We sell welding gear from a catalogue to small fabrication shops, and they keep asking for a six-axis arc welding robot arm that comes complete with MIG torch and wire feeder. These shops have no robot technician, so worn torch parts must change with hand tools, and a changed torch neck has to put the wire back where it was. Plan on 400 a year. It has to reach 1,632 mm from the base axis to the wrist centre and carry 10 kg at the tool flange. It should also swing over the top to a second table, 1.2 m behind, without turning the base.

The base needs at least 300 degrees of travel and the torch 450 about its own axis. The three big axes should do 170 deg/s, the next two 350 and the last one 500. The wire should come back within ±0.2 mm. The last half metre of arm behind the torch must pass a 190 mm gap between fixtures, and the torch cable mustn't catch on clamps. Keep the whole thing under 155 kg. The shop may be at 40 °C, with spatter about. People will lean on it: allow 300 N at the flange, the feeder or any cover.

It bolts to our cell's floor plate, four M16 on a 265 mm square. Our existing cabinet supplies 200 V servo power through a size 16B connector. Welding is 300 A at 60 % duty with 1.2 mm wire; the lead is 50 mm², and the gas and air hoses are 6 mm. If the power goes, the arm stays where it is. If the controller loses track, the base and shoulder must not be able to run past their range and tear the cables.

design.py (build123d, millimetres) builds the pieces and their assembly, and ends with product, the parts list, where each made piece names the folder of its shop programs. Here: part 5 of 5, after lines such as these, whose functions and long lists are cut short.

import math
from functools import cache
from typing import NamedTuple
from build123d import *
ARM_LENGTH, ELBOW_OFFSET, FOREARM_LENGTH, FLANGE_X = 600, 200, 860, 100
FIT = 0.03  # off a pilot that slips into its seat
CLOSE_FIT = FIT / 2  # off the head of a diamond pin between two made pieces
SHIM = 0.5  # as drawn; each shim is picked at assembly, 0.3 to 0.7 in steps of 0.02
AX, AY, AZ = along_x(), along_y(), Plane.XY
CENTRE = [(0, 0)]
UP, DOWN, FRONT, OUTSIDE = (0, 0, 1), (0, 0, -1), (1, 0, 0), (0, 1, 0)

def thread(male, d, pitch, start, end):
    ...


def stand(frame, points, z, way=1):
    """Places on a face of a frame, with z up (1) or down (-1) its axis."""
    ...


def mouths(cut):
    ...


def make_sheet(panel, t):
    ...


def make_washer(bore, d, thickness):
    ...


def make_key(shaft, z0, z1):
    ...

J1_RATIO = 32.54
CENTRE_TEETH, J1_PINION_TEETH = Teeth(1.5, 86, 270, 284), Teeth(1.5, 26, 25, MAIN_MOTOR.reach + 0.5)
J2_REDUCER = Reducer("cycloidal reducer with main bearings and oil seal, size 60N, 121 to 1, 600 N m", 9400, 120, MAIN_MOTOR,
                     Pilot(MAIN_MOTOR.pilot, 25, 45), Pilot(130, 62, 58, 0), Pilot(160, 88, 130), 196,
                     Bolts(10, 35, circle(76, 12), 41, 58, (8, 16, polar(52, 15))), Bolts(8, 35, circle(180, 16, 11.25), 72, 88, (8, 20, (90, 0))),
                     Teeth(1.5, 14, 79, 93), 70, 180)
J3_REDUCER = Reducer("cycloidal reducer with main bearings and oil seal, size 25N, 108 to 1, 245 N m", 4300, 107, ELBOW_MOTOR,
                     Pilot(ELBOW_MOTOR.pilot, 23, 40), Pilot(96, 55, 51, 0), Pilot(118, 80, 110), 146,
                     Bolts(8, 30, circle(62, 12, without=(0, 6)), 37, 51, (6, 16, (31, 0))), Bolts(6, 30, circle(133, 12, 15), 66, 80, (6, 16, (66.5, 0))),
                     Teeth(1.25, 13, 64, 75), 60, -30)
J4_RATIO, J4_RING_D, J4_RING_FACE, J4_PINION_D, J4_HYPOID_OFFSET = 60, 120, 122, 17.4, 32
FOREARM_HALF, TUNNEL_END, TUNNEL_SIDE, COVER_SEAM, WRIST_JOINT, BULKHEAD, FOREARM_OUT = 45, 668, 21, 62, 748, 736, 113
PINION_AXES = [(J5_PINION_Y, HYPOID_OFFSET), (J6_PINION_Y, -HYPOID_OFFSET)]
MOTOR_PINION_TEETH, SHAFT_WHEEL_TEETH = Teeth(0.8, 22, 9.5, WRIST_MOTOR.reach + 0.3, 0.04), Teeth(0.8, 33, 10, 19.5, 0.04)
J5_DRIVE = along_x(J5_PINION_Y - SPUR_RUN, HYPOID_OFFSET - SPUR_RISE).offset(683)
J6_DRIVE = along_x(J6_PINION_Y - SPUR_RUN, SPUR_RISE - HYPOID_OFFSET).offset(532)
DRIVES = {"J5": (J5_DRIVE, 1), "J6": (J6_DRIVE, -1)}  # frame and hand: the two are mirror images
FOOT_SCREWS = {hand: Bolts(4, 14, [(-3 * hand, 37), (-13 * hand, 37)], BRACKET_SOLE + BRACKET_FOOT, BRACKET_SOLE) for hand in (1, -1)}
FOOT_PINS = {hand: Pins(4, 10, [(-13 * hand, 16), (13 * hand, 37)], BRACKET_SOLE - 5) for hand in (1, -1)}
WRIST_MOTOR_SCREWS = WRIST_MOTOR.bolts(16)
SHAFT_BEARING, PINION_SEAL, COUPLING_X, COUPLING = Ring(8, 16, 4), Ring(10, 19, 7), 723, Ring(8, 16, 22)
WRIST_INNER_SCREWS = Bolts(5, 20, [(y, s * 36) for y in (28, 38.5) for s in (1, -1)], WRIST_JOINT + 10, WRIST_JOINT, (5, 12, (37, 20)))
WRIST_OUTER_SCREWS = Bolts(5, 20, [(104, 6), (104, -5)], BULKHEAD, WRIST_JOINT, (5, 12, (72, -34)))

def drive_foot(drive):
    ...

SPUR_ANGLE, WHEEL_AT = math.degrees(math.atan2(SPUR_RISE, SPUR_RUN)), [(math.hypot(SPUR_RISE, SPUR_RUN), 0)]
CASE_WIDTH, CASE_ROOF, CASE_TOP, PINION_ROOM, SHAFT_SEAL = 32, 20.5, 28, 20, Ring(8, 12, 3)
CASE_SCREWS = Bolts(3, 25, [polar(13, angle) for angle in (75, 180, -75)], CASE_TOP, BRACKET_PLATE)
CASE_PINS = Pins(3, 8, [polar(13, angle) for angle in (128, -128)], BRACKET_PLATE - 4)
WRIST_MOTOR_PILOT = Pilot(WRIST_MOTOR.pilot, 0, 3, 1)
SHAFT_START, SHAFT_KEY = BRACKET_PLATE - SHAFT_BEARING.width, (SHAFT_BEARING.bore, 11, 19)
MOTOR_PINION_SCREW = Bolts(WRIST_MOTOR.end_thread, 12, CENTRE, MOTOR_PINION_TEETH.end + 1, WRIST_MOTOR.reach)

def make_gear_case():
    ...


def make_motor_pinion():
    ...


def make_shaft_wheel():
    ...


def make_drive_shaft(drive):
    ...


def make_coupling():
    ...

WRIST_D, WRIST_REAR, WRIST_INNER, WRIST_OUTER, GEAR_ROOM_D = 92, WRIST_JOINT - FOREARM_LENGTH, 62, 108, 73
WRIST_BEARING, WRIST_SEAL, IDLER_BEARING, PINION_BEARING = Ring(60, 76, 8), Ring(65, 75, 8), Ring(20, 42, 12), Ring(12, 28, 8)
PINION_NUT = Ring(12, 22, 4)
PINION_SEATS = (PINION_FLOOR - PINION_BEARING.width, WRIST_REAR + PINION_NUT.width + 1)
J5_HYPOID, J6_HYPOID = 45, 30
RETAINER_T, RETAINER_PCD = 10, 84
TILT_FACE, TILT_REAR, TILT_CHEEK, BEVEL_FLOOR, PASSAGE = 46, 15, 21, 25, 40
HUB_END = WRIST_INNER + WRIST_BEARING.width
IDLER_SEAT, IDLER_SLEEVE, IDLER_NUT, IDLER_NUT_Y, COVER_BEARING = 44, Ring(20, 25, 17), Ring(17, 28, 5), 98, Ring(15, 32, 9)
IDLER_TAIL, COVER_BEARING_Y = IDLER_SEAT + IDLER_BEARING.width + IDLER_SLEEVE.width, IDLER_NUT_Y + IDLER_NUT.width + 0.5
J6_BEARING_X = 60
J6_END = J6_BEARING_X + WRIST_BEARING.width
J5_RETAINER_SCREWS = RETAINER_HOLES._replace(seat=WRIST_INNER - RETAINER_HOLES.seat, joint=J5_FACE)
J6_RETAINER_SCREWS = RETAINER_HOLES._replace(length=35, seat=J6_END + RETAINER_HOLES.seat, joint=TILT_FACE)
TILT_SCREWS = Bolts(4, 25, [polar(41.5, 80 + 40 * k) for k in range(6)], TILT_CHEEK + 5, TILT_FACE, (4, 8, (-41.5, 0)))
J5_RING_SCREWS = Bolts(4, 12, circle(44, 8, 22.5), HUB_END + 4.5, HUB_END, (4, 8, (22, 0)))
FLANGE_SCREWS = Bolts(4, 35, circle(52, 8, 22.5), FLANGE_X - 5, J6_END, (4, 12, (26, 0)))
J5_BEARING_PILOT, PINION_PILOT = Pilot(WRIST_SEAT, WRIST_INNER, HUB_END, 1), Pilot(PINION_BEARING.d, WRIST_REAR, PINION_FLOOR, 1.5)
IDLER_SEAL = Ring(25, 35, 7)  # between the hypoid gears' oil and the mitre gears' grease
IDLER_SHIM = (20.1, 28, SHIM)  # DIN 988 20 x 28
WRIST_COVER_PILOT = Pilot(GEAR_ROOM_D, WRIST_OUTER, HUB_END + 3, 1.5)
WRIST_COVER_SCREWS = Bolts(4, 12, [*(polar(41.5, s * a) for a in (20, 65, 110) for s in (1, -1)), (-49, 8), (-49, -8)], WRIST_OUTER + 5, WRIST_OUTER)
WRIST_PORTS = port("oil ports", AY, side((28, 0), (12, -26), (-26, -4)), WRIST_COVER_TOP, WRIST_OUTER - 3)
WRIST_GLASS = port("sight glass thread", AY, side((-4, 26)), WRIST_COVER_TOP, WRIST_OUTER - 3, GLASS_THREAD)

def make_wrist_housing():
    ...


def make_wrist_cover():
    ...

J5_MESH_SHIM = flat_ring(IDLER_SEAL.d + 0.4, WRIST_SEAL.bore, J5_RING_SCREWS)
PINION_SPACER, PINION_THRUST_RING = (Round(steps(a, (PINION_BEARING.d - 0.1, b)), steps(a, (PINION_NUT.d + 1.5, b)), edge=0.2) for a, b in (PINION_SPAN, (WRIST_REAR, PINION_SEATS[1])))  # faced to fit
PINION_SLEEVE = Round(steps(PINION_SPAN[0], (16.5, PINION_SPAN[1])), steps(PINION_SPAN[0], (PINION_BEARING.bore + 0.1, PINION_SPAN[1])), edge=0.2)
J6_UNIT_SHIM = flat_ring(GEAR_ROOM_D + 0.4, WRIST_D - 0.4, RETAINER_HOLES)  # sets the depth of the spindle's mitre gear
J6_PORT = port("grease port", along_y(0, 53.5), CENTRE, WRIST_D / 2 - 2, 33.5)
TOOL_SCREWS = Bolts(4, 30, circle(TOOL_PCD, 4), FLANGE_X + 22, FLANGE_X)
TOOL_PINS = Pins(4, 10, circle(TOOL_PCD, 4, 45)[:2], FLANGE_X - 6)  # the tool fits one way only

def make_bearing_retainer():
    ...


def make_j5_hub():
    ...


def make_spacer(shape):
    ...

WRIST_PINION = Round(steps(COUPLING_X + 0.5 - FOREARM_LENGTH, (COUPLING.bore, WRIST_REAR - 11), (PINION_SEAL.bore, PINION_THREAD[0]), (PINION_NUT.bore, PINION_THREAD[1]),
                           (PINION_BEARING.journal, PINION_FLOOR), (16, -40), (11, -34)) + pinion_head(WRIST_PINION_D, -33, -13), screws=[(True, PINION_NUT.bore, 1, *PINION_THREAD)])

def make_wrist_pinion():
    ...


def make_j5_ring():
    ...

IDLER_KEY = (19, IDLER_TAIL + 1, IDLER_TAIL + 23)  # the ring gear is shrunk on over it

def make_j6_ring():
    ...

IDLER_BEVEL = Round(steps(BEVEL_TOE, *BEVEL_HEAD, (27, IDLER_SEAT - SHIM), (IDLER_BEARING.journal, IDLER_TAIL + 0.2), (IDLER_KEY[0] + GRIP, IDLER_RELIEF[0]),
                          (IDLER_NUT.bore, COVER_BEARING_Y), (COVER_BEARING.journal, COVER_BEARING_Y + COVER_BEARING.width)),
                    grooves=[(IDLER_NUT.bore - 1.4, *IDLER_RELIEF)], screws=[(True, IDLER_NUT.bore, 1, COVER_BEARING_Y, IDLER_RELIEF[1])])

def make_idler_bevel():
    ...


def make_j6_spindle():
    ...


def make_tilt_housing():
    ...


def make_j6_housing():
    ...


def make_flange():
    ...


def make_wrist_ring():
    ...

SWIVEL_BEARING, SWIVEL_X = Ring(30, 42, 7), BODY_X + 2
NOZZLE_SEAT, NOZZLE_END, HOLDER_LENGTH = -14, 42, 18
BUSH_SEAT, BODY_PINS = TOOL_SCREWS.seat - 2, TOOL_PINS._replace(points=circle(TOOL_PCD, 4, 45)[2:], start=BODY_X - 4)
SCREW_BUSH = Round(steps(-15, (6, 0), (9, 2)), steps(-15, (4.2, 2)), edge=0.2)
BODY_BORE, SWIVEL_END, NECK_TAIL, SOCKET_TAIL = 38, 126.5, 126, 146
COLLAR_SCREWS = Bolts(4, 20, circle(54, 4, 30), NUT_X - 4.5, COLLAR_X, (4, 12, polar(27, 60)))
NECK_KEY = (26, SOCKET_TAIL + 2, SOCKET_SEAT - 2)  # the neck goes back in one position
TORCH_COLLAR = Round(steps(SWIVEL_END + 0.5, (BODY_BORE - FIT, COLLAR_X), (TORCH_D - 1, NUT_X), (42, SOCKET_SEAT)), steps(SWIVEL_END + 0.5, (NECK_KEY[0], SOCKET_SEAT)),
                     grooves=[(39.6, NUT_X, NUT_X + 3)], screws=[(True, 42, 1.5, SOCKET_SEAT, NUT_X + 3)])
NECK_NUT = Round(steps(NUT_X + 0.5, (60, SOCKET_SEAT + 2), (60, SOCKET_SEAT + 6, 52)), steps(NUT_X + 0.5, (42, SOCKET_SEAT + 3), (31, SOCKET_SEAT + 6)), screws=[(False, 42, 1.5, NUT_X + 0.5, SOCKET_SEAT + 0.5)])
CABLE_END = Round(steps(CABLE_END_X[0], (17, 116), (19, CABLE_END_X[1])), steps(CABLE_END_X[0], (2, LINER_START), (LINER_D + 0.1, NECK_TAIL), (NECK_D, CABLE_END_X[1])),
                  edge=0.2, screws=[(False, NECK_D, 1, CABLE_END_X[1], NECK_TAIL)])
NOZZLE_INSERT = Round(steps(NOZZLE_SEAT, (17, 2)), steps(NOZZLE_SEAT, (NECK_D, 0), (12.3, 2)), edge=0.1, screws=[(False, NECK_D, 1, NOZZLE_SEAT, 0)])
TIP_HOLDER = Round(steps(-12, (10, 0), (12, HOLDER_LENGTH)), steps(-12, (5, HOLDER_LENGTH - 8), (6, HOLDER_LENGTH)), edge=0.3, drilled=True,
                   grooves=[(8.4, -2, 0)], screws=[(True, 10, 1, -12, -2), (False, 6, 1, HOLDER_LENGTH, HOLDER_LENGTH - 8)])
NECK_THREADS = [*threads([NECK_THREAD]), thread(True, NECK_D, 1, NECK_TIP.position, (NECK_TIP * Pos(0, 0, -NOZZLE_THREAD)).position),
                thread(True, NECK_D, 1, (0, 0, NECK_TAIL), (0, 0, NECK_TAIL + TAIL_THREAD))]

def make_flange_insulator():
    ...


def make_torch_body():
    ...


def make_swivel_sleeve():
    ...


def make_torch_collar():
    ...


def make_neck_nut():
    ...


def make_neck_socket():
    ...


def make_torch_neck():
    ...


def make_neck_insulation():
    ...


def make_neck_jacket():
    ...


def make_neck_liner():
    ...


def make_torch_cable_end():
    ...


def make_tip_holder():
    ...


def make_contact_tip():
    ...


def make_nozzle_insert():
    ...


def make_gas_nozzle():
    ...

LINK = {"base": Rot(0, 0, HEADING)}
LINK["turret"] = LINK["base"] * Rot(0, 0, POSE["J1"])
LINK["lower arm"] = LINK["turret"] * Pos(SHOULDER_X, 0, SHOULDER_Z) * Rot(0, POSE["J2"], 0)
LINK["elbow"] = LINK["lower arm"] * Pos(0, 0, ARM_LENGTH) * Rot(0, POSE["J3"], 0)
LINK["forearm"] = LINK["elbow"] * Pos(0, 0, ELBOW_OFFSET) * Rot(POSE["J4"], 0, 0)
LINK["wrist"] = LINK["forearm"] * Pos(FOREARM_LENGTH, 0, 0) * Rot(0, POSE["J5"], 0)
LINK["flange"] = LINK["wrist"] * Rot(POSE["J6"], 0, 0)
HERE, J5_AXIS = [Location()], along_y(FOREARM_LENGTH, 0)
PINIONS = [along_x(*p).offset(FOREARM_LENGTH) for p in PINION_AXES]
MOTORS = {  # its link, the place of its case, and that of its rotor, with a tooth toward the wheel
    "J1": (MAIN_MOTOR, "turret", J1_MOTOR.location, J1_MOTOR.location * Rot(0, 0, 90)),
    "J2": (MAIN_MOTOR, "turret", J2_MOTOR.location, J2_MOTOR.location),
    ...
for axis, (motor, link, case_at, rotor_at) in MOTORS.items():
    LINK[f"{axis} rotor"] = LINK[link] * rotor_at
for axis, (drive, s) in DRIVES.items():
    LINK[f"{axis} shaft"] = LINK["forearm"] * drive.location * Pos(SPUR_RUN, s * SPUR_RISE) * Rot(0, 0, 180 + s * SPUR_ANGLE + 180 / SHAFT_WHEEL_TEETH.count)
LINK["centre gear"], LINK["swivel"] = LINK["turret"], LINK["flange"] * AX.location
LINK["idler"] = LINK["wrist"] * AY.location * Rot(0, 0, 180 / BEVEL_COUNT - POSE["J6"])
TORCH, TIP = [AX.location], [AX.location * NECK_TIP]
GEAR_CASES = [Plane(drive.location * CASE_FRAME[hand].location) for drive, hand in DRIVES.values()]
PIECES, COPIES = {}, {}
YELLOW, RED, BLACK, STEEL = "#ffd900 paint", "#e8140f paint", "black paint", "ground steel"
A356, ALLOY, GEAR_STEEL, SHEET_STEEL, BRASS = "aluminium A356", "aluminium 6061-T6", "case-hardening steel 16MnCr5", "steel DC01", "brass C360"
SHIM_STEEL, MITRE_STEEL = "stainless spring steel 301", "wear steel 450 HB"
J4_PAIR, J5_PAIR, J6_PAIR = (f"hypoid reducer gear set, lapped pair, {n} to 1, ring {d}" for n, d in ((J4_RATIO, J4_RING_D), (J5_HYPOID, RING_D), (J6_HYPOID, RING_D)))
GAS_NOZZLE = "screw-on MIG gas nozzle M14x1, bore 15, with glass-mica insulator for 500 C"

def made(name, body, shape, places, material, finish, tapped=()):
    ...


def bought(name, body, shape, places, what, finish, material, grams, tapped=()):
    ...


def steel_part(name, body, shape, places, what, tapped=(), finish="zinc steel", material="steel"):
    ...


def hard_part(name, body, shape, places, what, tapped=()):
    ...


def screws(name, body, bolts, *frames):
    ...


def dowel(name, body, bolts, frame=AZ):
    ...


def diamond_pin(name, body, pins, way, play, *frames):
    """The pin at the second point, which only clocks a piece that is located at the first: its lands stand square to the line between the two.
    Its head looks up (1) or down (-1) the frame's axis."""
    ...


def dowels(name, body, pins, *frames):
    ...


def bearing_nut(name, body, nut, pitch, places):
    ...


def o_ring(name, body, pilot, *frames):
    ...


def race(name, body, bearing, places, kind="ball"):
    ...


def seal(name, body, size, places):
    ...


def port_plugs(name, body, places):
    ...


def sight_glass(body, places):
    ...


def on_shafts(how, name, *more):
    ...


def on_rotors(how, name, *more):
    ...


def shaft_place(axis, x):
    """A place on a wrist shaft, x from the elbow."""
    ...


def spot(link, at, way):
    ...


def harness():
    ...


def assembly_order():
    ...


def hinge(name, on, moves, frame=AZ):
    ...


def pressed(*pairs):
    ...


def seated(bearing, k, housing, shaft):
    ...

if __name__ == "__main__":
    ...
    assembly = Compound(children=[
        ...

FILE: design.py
        *[copy for drive, hand in DRIVES.values() for copy in screws("Bracket screw", "forearm", FOOT_SCREWS[hand], drive_foot(drive))],  # Bracket screw
        *[copy for drive, hand in DRIVES.values() for copy in dowels("Bracket dowel", "forearm", FOOT_PINS[hand].first, drive_foot(drive))],  # Bracket dowel
        *[copy for drive, hand in DRIVES.values() for copy in diamond_pin("Bracket diamond dowel", "forearm", FOOT_PINS[hand], 1, CLOSE_FIT, drive_foot(drive))],  # Bracket diamond dowel
        *made("Gear case", "forearm", make_gear_case(), [frame.location for frame in GEAR_CASES], ALLOY, "aluminium"),  # Gear case
        *screws("Gear case screw", "forearm", CASE_SCREWS, *GEAR_CASES),  # Gear case screw
        *dowels("Gear case dowel", "forearm", CASE_PINS.first, *GEAR_CASES),  # Gear case dowel
        *diamond_pin("Gear case diamond dowel", "forearm", CASE_PINS, 1, CLOSE_FIT, *GEAR_CASES),  # Gear case diamond dowel
        *seal("Shaft seal", "forearm", SHAFT_SEAL, [at for frame in GEAR_CASES for at in stand(frame, WHEEL_AT, CASE_TOP, -1)]),  # Shaft seal
        *o_ring("Wrist motor O-ring", "forearm", WRIST_MOTOR_PILOT, J5_DRIVE, J6_DRIVE),  # Wrist motor O-ring
        *screws("Wrist motor screw", "forearm", WRIST_MOTOR_SCREWS, J5_DRIVE, J6_DRIVE),  # Wrist motor screw
        *on_rotors(made, "Motor pinion", make_motor_pinion(), HERE, GEAR_STEEL, STEEL),  # Motor pinion
        *on_rotors(steel_part, "Motor pinion washer", make_washer(4.3, 12, 1), [Pos(0, 0, MOTOR_PINION_TEETH.end)], "large washer ISO 7093 M4"),  # Motor pinion washer
        *on_rotors(screws, "Motor pinion screw", MOTOR_PINION_SCREW),  # Motor pinion screw
        *made("J5 drive shaft", "J5 shaft", make_drive_shaft(J5_DRIVE), HERE, "hardened shaft steel", STEEL),  # J5 drive shaft
        *made("J6 drive shaft", "J6 shaft", make_drive_shaft(J6_DRIVE), HERE, "hardened shaft steel", STEEL),  # J6 drive shaft
        *on_shafts(made, "Shaft wheel", make_shaft_wheel(), HERE, GEAR_STEEL, STEEL),  # Shaft wheel
        *on_shafts(steel_part, "Shaft key", make_key(*SHAFT_KEY), HERE, "parallel key DIN 6885 A 2 x 2 x 8"),  # Shaft key
        *race("Shaft bearing outer ring", "forearm", SHAFT_BEARING, [at for frame in GEAR_CASES for z in (SHAFT_START, CASE_ROOF) for at in stand(frame, WHEEL_AT, z)]),  # Shaft bearing outer ring
        *on_shafts(race, "Shaft bearing inner ring", SHAFT_BEARING, [Pos(0, 0, SHAFT_START), Pos(0, 0, CASE_ROOF)]),  # Shaft bearing inner ring
        *[copy for j in ("J5", "J6") for copy in steel_part("Shaft coupling", f"{j} shaft", make_coupling(), shaft_place(j, COUPLING_X), "flexible backlash-free jaw coupling with clamp hubs, 8 x 16 x 22, 2 N m (4 peak)")],  # Shaft coupling
        *seal("Pinion seal", "forearm", PINION_SEAL, stand(AX, PINION_AXES, WRIST_JOINT - PINION_SEAL.width - 2)),  # Pinion seal
        *made("Wrist housing", "forearm", make_wrist_housing(), [Pos(FOREARM_LENGTH, 0, 0)], A356, YELLOW),  # Wrist housing
        *screws("Wrist inner screw", "forearm", WRIST_INNER_SCREWS, AX),  # Wrist inner screw
        *screws("Wrist outer screw", "forearm", WRIST_OUTER_SCREWS, AX),  # Wrist outer screw
        *dowel("Wrist dowel", "forearm", WRIST_INNER_SCREWS, AX),  # Wrist dowel
        *diamond_pin("Wrist diamond dowel", "forearm", WRIST_OUTER_SCREWS.clocking(WRIST_INNER_SCREWS.dowel[2]), 1, CLOSE_FIT, AX),  # Wrist diamond dowel
        *hard_part("J5 hypoid pinion", "J5 shaft", make_wrist_pinion(), shaft_place("J5", FOREARM_LENGTH), J5_PAIR, WRIST_PINION.threads),  # J5 hypoid pinion
        *hard_part("J6 hypoid pinion", "J6 shaft", make_wrist_pinion(), shaft_place("J6", FOREARM_LENGTH), J6_PAIR, WRIST_PINION.threads),  # J6 hypoid pinion
        *race("Pinion bearing outer ring", "forearm", PINION_BEARING, [frame.offset(x).location for frame in PINIONS for x in PINION_SEATS], "angular contact"),  # Pinion bearing outer ring
        *o_ring("Pinion O-ring", "forearm", PINION_PILOT, *PINIONS),  # Pinion O-ring
        *[copy for j in ("J5", "J6") for x in PINION_SEATS for copy in race("Pinion bearing inner ring", f"{j} shaft", PINION_BEARING, shaft_place(j, FOREARM_LENGTH + x), "angular contact")],  # Pinion bearing inner ring
        *made("Pinion spacer", "forearm", make_spacer(PINION_SPACER), [frame.location for frame in PINIONS], "steel C45", "steel"),  # Pinion spacer
        *made("Pinion thrust ring", "forearm", make_spacer(PINION_THRUST_RING), [frame.location for frame in PINIONS], "steel C45", "steel"),  # Pinion thrust ring
        *[copy for j in DRIVES for copy in made("Pinion sleeve", f"{j} shaft", make_spacer(PINION_SLEEVE), shaft_place(j, FOREARM_LENGTH), "steel C45", "steel")],  # Pinion sleeve
        *[copy for j in DRIVES for copy in bearing_nut("Pinion nut", f"{j} shaft", PINION_NUT, 1, shaft_place(j, WRIST_JOINT + 1))],  # Pinion nut
        *race("J5 bearing outer ring", "forearm", WRIST_BEARING, stand(J5_AXIS, CENTRE, WRIST_INNER), "slim crossed roller"),  # J5 bearing outer ring
        *race("J5 bearing inner ring", "wrist", WRIST_BEARING, stand(AY, CENTRE, WRIST_INNER), "slim crossed roller"),  # J5 bearing inner ring
        *made("Bearing retainer", "forearm", make_bearing_retainer(), stand(J5_AXIS, CENTRE, WRIST_INNER, -1), "steel C45", "blackened steel"),  # Bearing retainer
        *seal("Wrist seal", "forearm", WRIST_SEAL, stand(J5_AXIS, CENTRE, WRIST_INNER - RETAINER_T + 0.3)),  # Wrist seal
        *screws("J5 retainer screw", "forearm", J5_RETAINER_SCREWS, J5_AXIS),  # J5 retainer screw
        *made("J5 hub", "wrist", make_j5_hub(), [AY.location], "alloy steel 42CrMo4", YELLOW),  # J5 hub
        *o_ring("Retainer O-ring", "forearm", J5_BEARING_PILOT, J5_AXIS),  # Retainer O-ring
        *seal("Idler seal", "wrist", IDLER_SEAL, stand(AY, CENTRE, HUB_END - IDLER_SEAL.width - 3)),  # Idler seal
        *made("J5 mesh shim", "wrist", make_sheet(J5_MESH_SHIM, SHIM), stand(AY, CENTRE, HUB_END), SHIM_STEEL, "stainless steel"),  # J5 mesh shim
        *hard_part("J6 mesh shim", "idler", make_washer(*IDLER_SHIM), [Pos(0, 0, IDLER_TAIL)], "shim ring 20 x 28 x 0.5, DIN 988"),  # J6 mesh shim
        *hard_part("Mitre shim", "idler", make_washer(*IDLER_SHIM), [Pos(0, 0, IDLER_SEAT - SHIM)], "shim ring 20 x 28 x 0.5, DIN 988"),  # Mitre shim
        *hard_part("J5 ring gear", "wrist", make_j5_ring(), [AY.location], J5_PAIR),  # J5 ring gear
        *screws("J5 ring screw", "wrist", J5_RING_SCREWS, AY),  # J5 ring screw
        *diamond_pin("J5 ring dowel", "wrist", J5_RING_SCREWS.clocking(), 1, FIT, AY),  # J5 ring dowel
        *race("Idler bearing outer ring", "wrist", IDLER_BEARING, stand(AY, CENTRE, IDLER_SEAT)),  # Idler bearing outer ring
        *race("Idler bearing inner ring", "idler", IDLER_BEARING, [Pos(0, 0, IDLER_SEAT)]),  # Idler bearing inner ring
        *made("Idler bevel", "idler", make_idler_bevel(), HERE, MITRE_STEEL, STEEL, IDLER_BEVEL.threads),  # Idler bevel
        *steel_part("Idler key", "idler", make_key(*IDLER_KEY), HERE, "parallel key DIN 6885 A 6 x 6 x 22"),  # Idler key
        *hard_part("J6 ring gear", "idler", make_j6_ring(), HERE, J6_PAIR),  # J6 ring gear
        *hard_part("Idler sleeve", "idler", make_washer(*IDLER_SLEEVE), [Pos(0, 0, IDLER_SEAT + IDLER_BEARING.width)], "ground inner ring IR 20 x 25 x 17"),  # Idler sleeve
        *bearing_nut("Idler nut", "idler", IDLER_NUT, 1, stand(AZ, CENTRE, IDLER_NUT_Y + IDLER_NUT.width, -1)),  # Idler nut
        *race("Cover bearing outer ring", "forearm", COVER_BEARING, stand(J5_AXIS, CENTRE, COVER_BEARING_Y)),  # Cover bearing outer ring
        *race("Cover bearing inner ring", "idler", COVER_BEARING, [Pos(0, 0, COVER_BEARING_Y)]),  # Cover bearing inner ring
        *made("Wrist cover", "forearm", make_wrist_cover(), [Pos(FOREARM_LENGTH, 0, 0)], A356, YELLOW),  # Wrist cover
        *o_ring("Wrist cover O-ring", "forearm", WRIST_COVER_PILOT, J5_AXIS),  # Wrist cover O-ring
        *screws("Wrist cover screw", "forearm", WRIST_COVER_SCREWS, J5_AXIS),  # Wrist cover screw
        *port_plugs("Wrist oil plug", "forearm", mouths(WRIST_PORTS._replace(frame=J5_AXIS))),  # Wrist oil plug
        *sight_glass("forearm", mouths(WRIST_GLASS._replace(frame=J5_AXIS))),  # Sight glass
        *made("Tilt housing", "wrist", make_tilt_housing(), HERE, A356, YELLOW),  # Tilt housing
        *screws("Tilt screw", "wrist", TILT_SCREWS, AY),  # Tilt screw
        *dowel("Tilt dowel", "wrist", TILT_SCREWS, AY),  # Tilt dowel
        *made("Wrist ring", "wrist", make_wrist_ring(), TORCH, "PTFE", "white plastic"),  # Wrist ring
        *made("J6 housing", "wrist", make_j6_housing(), TORCH, ALLOY, BLACK),  # J6 housing
        *made("J6 unit shim", "wrist", make_sheet(J6_UNIT_SHIM, SHIM), stand(AX, CENTRE, TILT_FACE), SHIM_STEEL, "stainless steel"),  # J6 unit shim
        *port_plugs("J6 grease plug", "wrist", [AX.location * at for at in mouths(J6_PORT)]),  # J6 grease plug
        *race("J6 bearing outer ring", "wrist", WRIST_BEARING, stand(AX, CENTRE, J6_BEARING_X), "slim crossed roller"),  # J6 bearing outer ring
        *race("J6 bearing inner ring", "flange", WRIST_BEARING, stand(AX, CENTRE, J6_BEARING_X), "slim crossed roller"),  # J6 bearing inner ring
        *made("Bearing retainer", "wrist", make_bearing_retainer(), stand(AX, CENTRE, J6_END), "steel C45", "blackened steel"),  # Bearing retainer
        *seal("Wrist seal", "wrist", WRIST_SEAL, stand(AX, CENTRE, J6_END + RETAINER_T - 0.3, -1)),  # Wrist seal
        *screws("J6 retainer screw", "wrist", J6_RETAINER_SCREWS, AX),  # J6 retainer screw
        *made("J6 spindle", "flange", make_j6_spindle(), TORCH, MITRE_STEEL, STEEL),  # J6 spindle
        *made("Flange", "flange", make_flange(), TORCH, "alloy steel 42CrMo4", "blackened steel"),  # Flange
        *screws("Flange screw", "flange", FLANGE_SCREWS, AX),  # Flange screw
        *diamond_pin("Flange dowel", "flange", FLANGE_SCREWS.clocking(), 1, CLOSE_FIT, AX),  # Flange dowel
        *made("Flange insulator", "flange", make_flange_insulator(), TORCH, "acetal (POM)", "white plastic"),  # Flange insulator
        *dowels("Tool dowel", "flange", TOOL_PINS, AX),  # Tool dowel
        *dowels("Tool dowel", "flange", BODY_PINS, AX),  # Tool dowel
        *bought("Insulating bush", "flange", make_spacer(SCREW_BUSH), stand(AX, TOOL_SCREWS.points, BUSH_SEAT), "insulating shoulder bush 4.2 x 6 x 15, collar 9 x 2", "brown plastic", "PPS-GF40", 0.5),  # Insulating bush
        *made("Torch body", "flange", make_torch_body(), TORCH, ALLOY, BLACK),  # Torch body
        *screws("Torch screw", "flange", TOOL_SCREWS, AX),  # Torch screw
        *race("Swivel bearing outer ring", "flange", SWIVEL_BEARING, stand(AX, CENTRE, SWIVEL_X)),  # Swivel bearing outer ring
        *race("Swivel bearing inner ring", "swivel", SWIVEL_BEARING, stand(AZ, CENTRE, SWIVEL_X)),  # Swivel bearing inner ring
        *made("Swivel sleeve", "swivel", make_swivel_sleeve(), HERE, "acetal (POM)", "black plastic"),  # Swivel sleeve
        *made("Torch collar", "flange", make_torch_collar(), TORCH, "phenolic laminate", "#d8b8a0 plastic", TORCH_COLLAR.threads),  # Torch collar
        *screws("Collar screw", "flange", COLLAR_SCREWS, AX),  # Collar screw
        *dowel("Collar dowel", "flange", COLLAR_SCREWS, AX),  # Collar dowel
        *made("Neck socket", "flange", make_neck_socket(), TORCH, BRASS, "nickel"),  # Neck socket
        *steel_part("Neck key", "flange", make_key(*NECK_KEY), TORCH, "parallel key DIN 6885 A 5 x 5 x 16"),  # Neck key
        *bought("Torch cable end", "flange", make_torch_cable_end(), TORCH, "gas-tight crimped end M14x1, 21 across flats, of the torsion-proof robot torch cable, 350 A", "brass", "brass", 55, CABLE_END.threads),  # Torch cable end
        *bought("Neck liner", "flange", make_neck_liner(), TORCH, "coiled neck liner 4 x 1.6 for 1.2 mm wire", STEEL, "spring steel", 11),  # Neck liner
        *made("Neck nut", "flange", make_neck_nut(), TORCH, "phenolic laminate", "black plastic", NECK_NUT.threads),  # Neck nut
        *made("Torch neck", "flange", make_torch_neck(), TORCH, "copper", "nickel", NECK_THREADS),  # Torch neck
        *bought("Neck insulation", "flange", make_neck_insulation(), TORCH, "silicone-coated glass sleeving 14 x 0.5, 250 C, 2.5 kV", "white plastic", "silicone rubber", 6),  # Neck insulation
        *made("Neck jacket", "flange", make_neck_jacket(), TORCH, "brass C260", "nickel"),  # Neck jacket
        *made("Tip holder", "flange", make_tip_holder(), TIP, BRASS, "brass", TIP_HOLDER.threads),  # Tip holder
        *bought("Contact tip", "flange", make_contact_tip(), [TIP[0] * Pos(0, 0, HOLDER_LENGTH)], "MIG contact tip M6 x 28 for 1.2 mm wire", "copper", "copper", 9, [thread(True, 6, 1, (0, 0, 0), (0, 0, -6))]),  # Contact tip
        *bought("Nozzle insert", "flange", make_nozzle_insert(), TIP, GAS_NOZZLE, "white plastic", "glass", 3, NOZZLE_INSERT.threads),  # Nozzle insert
        *bought("Gas nozzle", "flange", make_gas_nozzle(), TIP, GAS_NOZZLE, "nickel", "copper", 42),  # Gas nozzle
    ])

    J1_SPUR, WRIST_SPUR = CENTRE_TEETH.count / J1_PINION_TEETH.count, SHAFT_WHEEL_TEETH.count / MOTOR_PINION_TEETH.count
    for springy in ("J4 pinion circlip", "Neck liner", "Neck insulation"):
        PIECES[springy]["flexible"] = True
    PIECES["Anchor screw"]["hosted"] = True
    product = {
        "name": "Six-axis arc welding robot, hollow wrist, long arm",
        "yearly": 400,
        "pieces": PIECES,
        "bodies": {body: [copy for copy, (on, _) in COPIES.items() if on == body] for body in LINK},

        # Every screw goes in with medium thread-locking compound, except the earth screws and those of the battery lid; the gear cases and the J6 unit sit on flange sealant.
        # No bearing is pressed through its balls: the outer rings of the pinions are a push fit, that of the centre bearing is bonded, and the other housings are heated.
        # Dowels (m6) and the rims of seals are drawn without their oversize, and the drive shafts are only a push fit in their bearings
        "joins": [
            *pressed(("J1 carrier dowel", "Pedestal"), ("J1 case dowel", "J1 reducer case"), ("Centre gear dowel", "Centre gear"), ("J2 carrier dowel", "Turret"), ("J2 case dowel", "Lower arm"),
                     ("J3 case dowel", "Lower arm"), ("J3 carrier dowel", "Elbow casing"), ("J4 ring dowel", "J4 spindle"), ("Forearm dowel", "J4 spindle"), ("Wrist dowel-1", "Forearm"),
                     ("Wrist diamond dowel", "Forearm"), ("J5 ring dowel", "J5 hub"), ("Tilt dowel", "J5 hub"), ("Flange dowel", "J6 spindle"),
                     ("Pipe seal", "Turret"), ("J4 front seal", "Elbow casing"), ("J4 rear seal", "J4 cover"), ("Pinion seal-1", "Forearm"), ("Pinion seal-2", "Forearm"),
                     ("Wrist seal-1", "Bearing retainer-1"), ("Wrist seal-2", "Bearing retainer-2"), ("Idler seal", "J5 hub"), ("Wrist ring", "Tilt housing"),
                     ("J6 ring gear", "Idler bevel"), ("Tool dowel-1", "Flange"), ("Tool dowel-2", "Flange"), ("Tool dowel-3", "Torch body"), ("Tool dowel-4", "Torch body"),
                     ("Collar dowel", "Torch body"), ("Guide bush", "Forearm"),
                     ("Centre bearing inner ring", "Centre gear"), ("J4 pinion bearing inner ring-1", "J4 hypoid pinion"), ("Cover bearing inner ring", "Idler bevel")),
            ["Centre bearing outer ring-1", "Turret-1", "glue"], ["Bulkhead gasket-1", "Forearm-1", "glue"], *seated("Idler bearing", 1, "J5 hub", "Idler bevel"),
            *seated("J4 front bearing", 1, "Elbow casing", "J4 spindle"), *seated("J4 rear bearing", 1, "J4 cover", "J4 spindle"),
            *seated("J5 bearing", 1, "Wrist housing", "J5 hub"), *seated("J6 bearing", 1, "J6 housing", "J6 spindle"), *seated("Swivel bearing", 1, "Torch body", "Swivel sleeve"),
            *(join for k, j in ((1, "J5"), (2, "J6")) for join in (
                *seated("Shaft bearing", 2 * k - 1, f"{j} motor bracket", f"{j} drive shaft"), *seated("Shaft bearing", 2 * k, f"Gear case-{k}", f"{j} drive shaft"),
                *pressed((f"Shaft wheel-{k}", f"{j} drive shaft"), (f"Shaft seal-{k}", f"Gear case-{k}"), *((f"Pinion bearing inner ring-{n}", f"{j} hypoid pinion") for n in (2 * k - 1, 2 * k)),
                         *(pair for pin in ("dowel", "diamond dowel") for pair in ((f"Bracket {pin}-{k}", "Forearm"), (f"Gear case {pin}-{k}", f"{j} motor bracket")))),
                [f"Shaft coupling-{k}", f"{j} drive shaft-1", "clamp"], [f"Shaft coupling-{k}", f"{j} hypoid pinion-1", "clamp"])),
            ["Neck jacket-1", "Neck socket-1", "solder"], ["Neck jacket-1", "Neck insulation-1", "crimp"], ["Gas nozzle-1", "Nozzle insert-1", "crimp"]],
        "joints": [
            hinge("J1", "base", "turret"), hinge("J2", "turret", "lower arm", AY), hinge("J3", "lower arm", "elbow", AY),
            hinge("J4", "elbow", "forearm", AX), hinge("J5", "forearm", "wrist", AY), hinge("J6", "wrist", "flange", AX),
            hinge("centre gear", "turret", "centre gear"), hinge("idler", "wrist", "idler"), hinge("J5 shaft", "forearm", "J5 shaft"), hinge("J6 shaft", "forearm", "J6 shaft"),
            *(hinge(f"{axis} rotor", link, f"{axis} rotor") for axis, (_, link, _, _) in MOTORS.items()), hinge("swivel", "flange", "swivel")],
        # J2 and J3 take their output from the case, whose ratio is one less than the reducer's name says.
        # The J6 ring gear rides round with J5, so the J6 shaft truly follows the sum of idler and J5; here it follows the idler alone
        "couples": [
            {"follows": "centre gear", "drive": "J1", "ratio": -J1_RATIO, "between": ["J1 reducer sun-1", "J1 reducer carrier-1"], "unit": True},
            {"follows": "J1 rotor", "drive": "centre gear", "ratio": J1_SPUR, "between": ["J1 pinion-1", "Centre gear-1"]},
            {"follows": "J2 rotor", "drive": "J2", "ratio": -J2_REDUCER.ratio, "between": ["J2 input gear-1", "J2 reducer case-1"], "unit": True},
            {"follows": "J3 rotor", "drive": "J3", "ratio": J3_REDUCER.ratio, "between": ["J3 input gear-1", "J3 reducer carrier-1"], "unit": True},
            {"follows": "J4 rotor", "drive": "J4", "ratio": J4_RATIO, "between": ["J4 hypoid pinion-1", "J4 ring gear-1"], "unit": True},
            {"follows": "J5 shaft", "drive": "J5", "ratio": J5_HYPOID, "between": ["J5 hypoid pinion-1", "J5 ring gear-1"], "unit": True},
            {"follows": "J5 rotor", "drive": "J5 shaft", "ratio": -WRIST_SPUR, "between": ["Motor pinion-1", "Shaft wheel-1"]},
            {"follows": "idler", "drive": "J6", "ratio": -1, "between": ["Idler bevel-1", "J6 spindle-1"]},
            {"follows": "J6 shaft", "drive": "idler", "ratio": J6_HYPOID, "between": ["J6 hypoid pinion-1", "J6 ring gear-1"], "unit": True},
            {"follows": "J6 rotor", "drive": "J6 shaft", "ratio": -WRIST_SPUR, "between": ["Motor pinion-2", "Shaft wheel-2"]}],
        # rated: the motor's torque x ratio x efficiency (0.75 to 0.8 cycloidal, 0.65 hypoid), and no more than the reducer's own rating
        "drives": [
            {"joint": "J1", "by": ["Main motor stator-1", "Main motor rotor-1"], "rated": 480, "peak": 1225, "speed": 210, "brake": True},
            {"joint": "J2", "by": ["Main motor stator-2", "Main motor rotor-2"], "rated": 575, "peak": 1500, "speed": 190, "brake": True},
            {"joint": "J3", "by": ["Elbow motor stator-1", "Elbow motor rotor-1"], "rated": 222, "peak": 610, "speed": 210, "brake": True},
            {"joint": "J4", "by": ["Roll motor stator-1", "Roll motor rotor-1"], "rated": 49, "peak": 120, "speed": 400, "brake": True},
            {"joint": "J5", "by": ["Wrist motor stator-1", "Wrist motor rotor-1"], "rated": 28, "peak": 70, "speed": 400, "brake": True},
            {"joint": "J6", "by": ["Wrist motor stator-2", "Wrist motor rotor-2"], "rated": 18, "peak": 45, "speed": 600, "brake": True, "with": "J5"}],
        "tools": [{"on": "Flange-1", "at": spot("flange", (FLANGE_X, 0, 0), FRONT)[1], "payload_kg": 10}],
        # Supply, all from the controller's cabinet through the main socket; the cabinet holds breaker and fuses, and its two stop channels cut the amplifier and drop the brakes:
        #   six-axis amplifier, 200 V: J1, J2 9 A (27 peak; 4 x 1.5 mm2), J3 4.5 A (14; 4 x 0.75), J4 to J6 2.5 A (7.5; 6 x 0.34), a power cable with ETFE cores to each motor
        #   brake output, 90 V DC, 0.3 A each: a cable of its own to J1, J2 and J3; two cores of the power cable to J4, J5 and J6
        #   encoder inputs, 5 V 0.3 A and serial data: a cable (3 x 2 x 0.14) to each encoder cap; the four cells (6 V) keep the counts through two more cores
        #   earth: from the main socket to the earth screw, on a bare spot of the plate, and by a core of each power cable to that motor and its casting
        # From the welding supply to the feeder: welding current (300 A at 60 % duty, 50 mm2), feed motor and gas valve (42 V 3 A), shield gas, blow-out air; then on in the torch cable.
        # The cables fill half of the sleeve and of the J1 pipe. In the sleeve they lie side by side; they are drawn on its centre line
        "cables": harness(),
        "order": assembly_order(),
        "show": [
            {"move": {"J1": -35, "J2": 48, "J3": 2, "J4": 25, "J5": -25, "J6": -70}, "seconds": 1.5},
            {"move": {"J1": 0, "J2": 34, "J3": 22, "J4": 0, "J5": -32, "J6": 0}, "seconds": 1.2, "steady": True},
            {"move": {"J1": 35, "J2": 48, "J3": 2, "J4": -35, "J5": -25, "J6": 70}, "seconds": 1.2, "steady": True},
            {"move": {"J1": 55, "J2": 20, "J3": -15, "J4": -90, "J5": -40, "J6": 210}, "seconds": 1.1},
            {"move": {"J1": 0, "J2": 0, "J3": 0, "J4": 0, "J5": 0, "J6": 0}, "seconds": 1.2}],
        "stands": False,
        "mounted": ["Pedestal-1"],
        "part_of": "welding cell, whose floor plate takes the four anchor screws",
        "spec": {
            "grams": 138000,
            "volts": 200,
            "loads": [{"on": "Flange-1", "newtons": 300}, {"on": "Wire feeder-1", "newtons": 300}, {"on": "Elbow guard-1", "newtons": 300}],  # the payload at 3 g; a hand's full force
            "flows": [{"of": "argon", "bar": 0.5, "in": spot("flange", (NECK_TAIL + 2, 3.2, 0), FRONT)[1], "out": tuple((LINK["flange"] * TIP[0] * Pos(5, 0, NOZZLE_END - 3)).position)}]},
    }
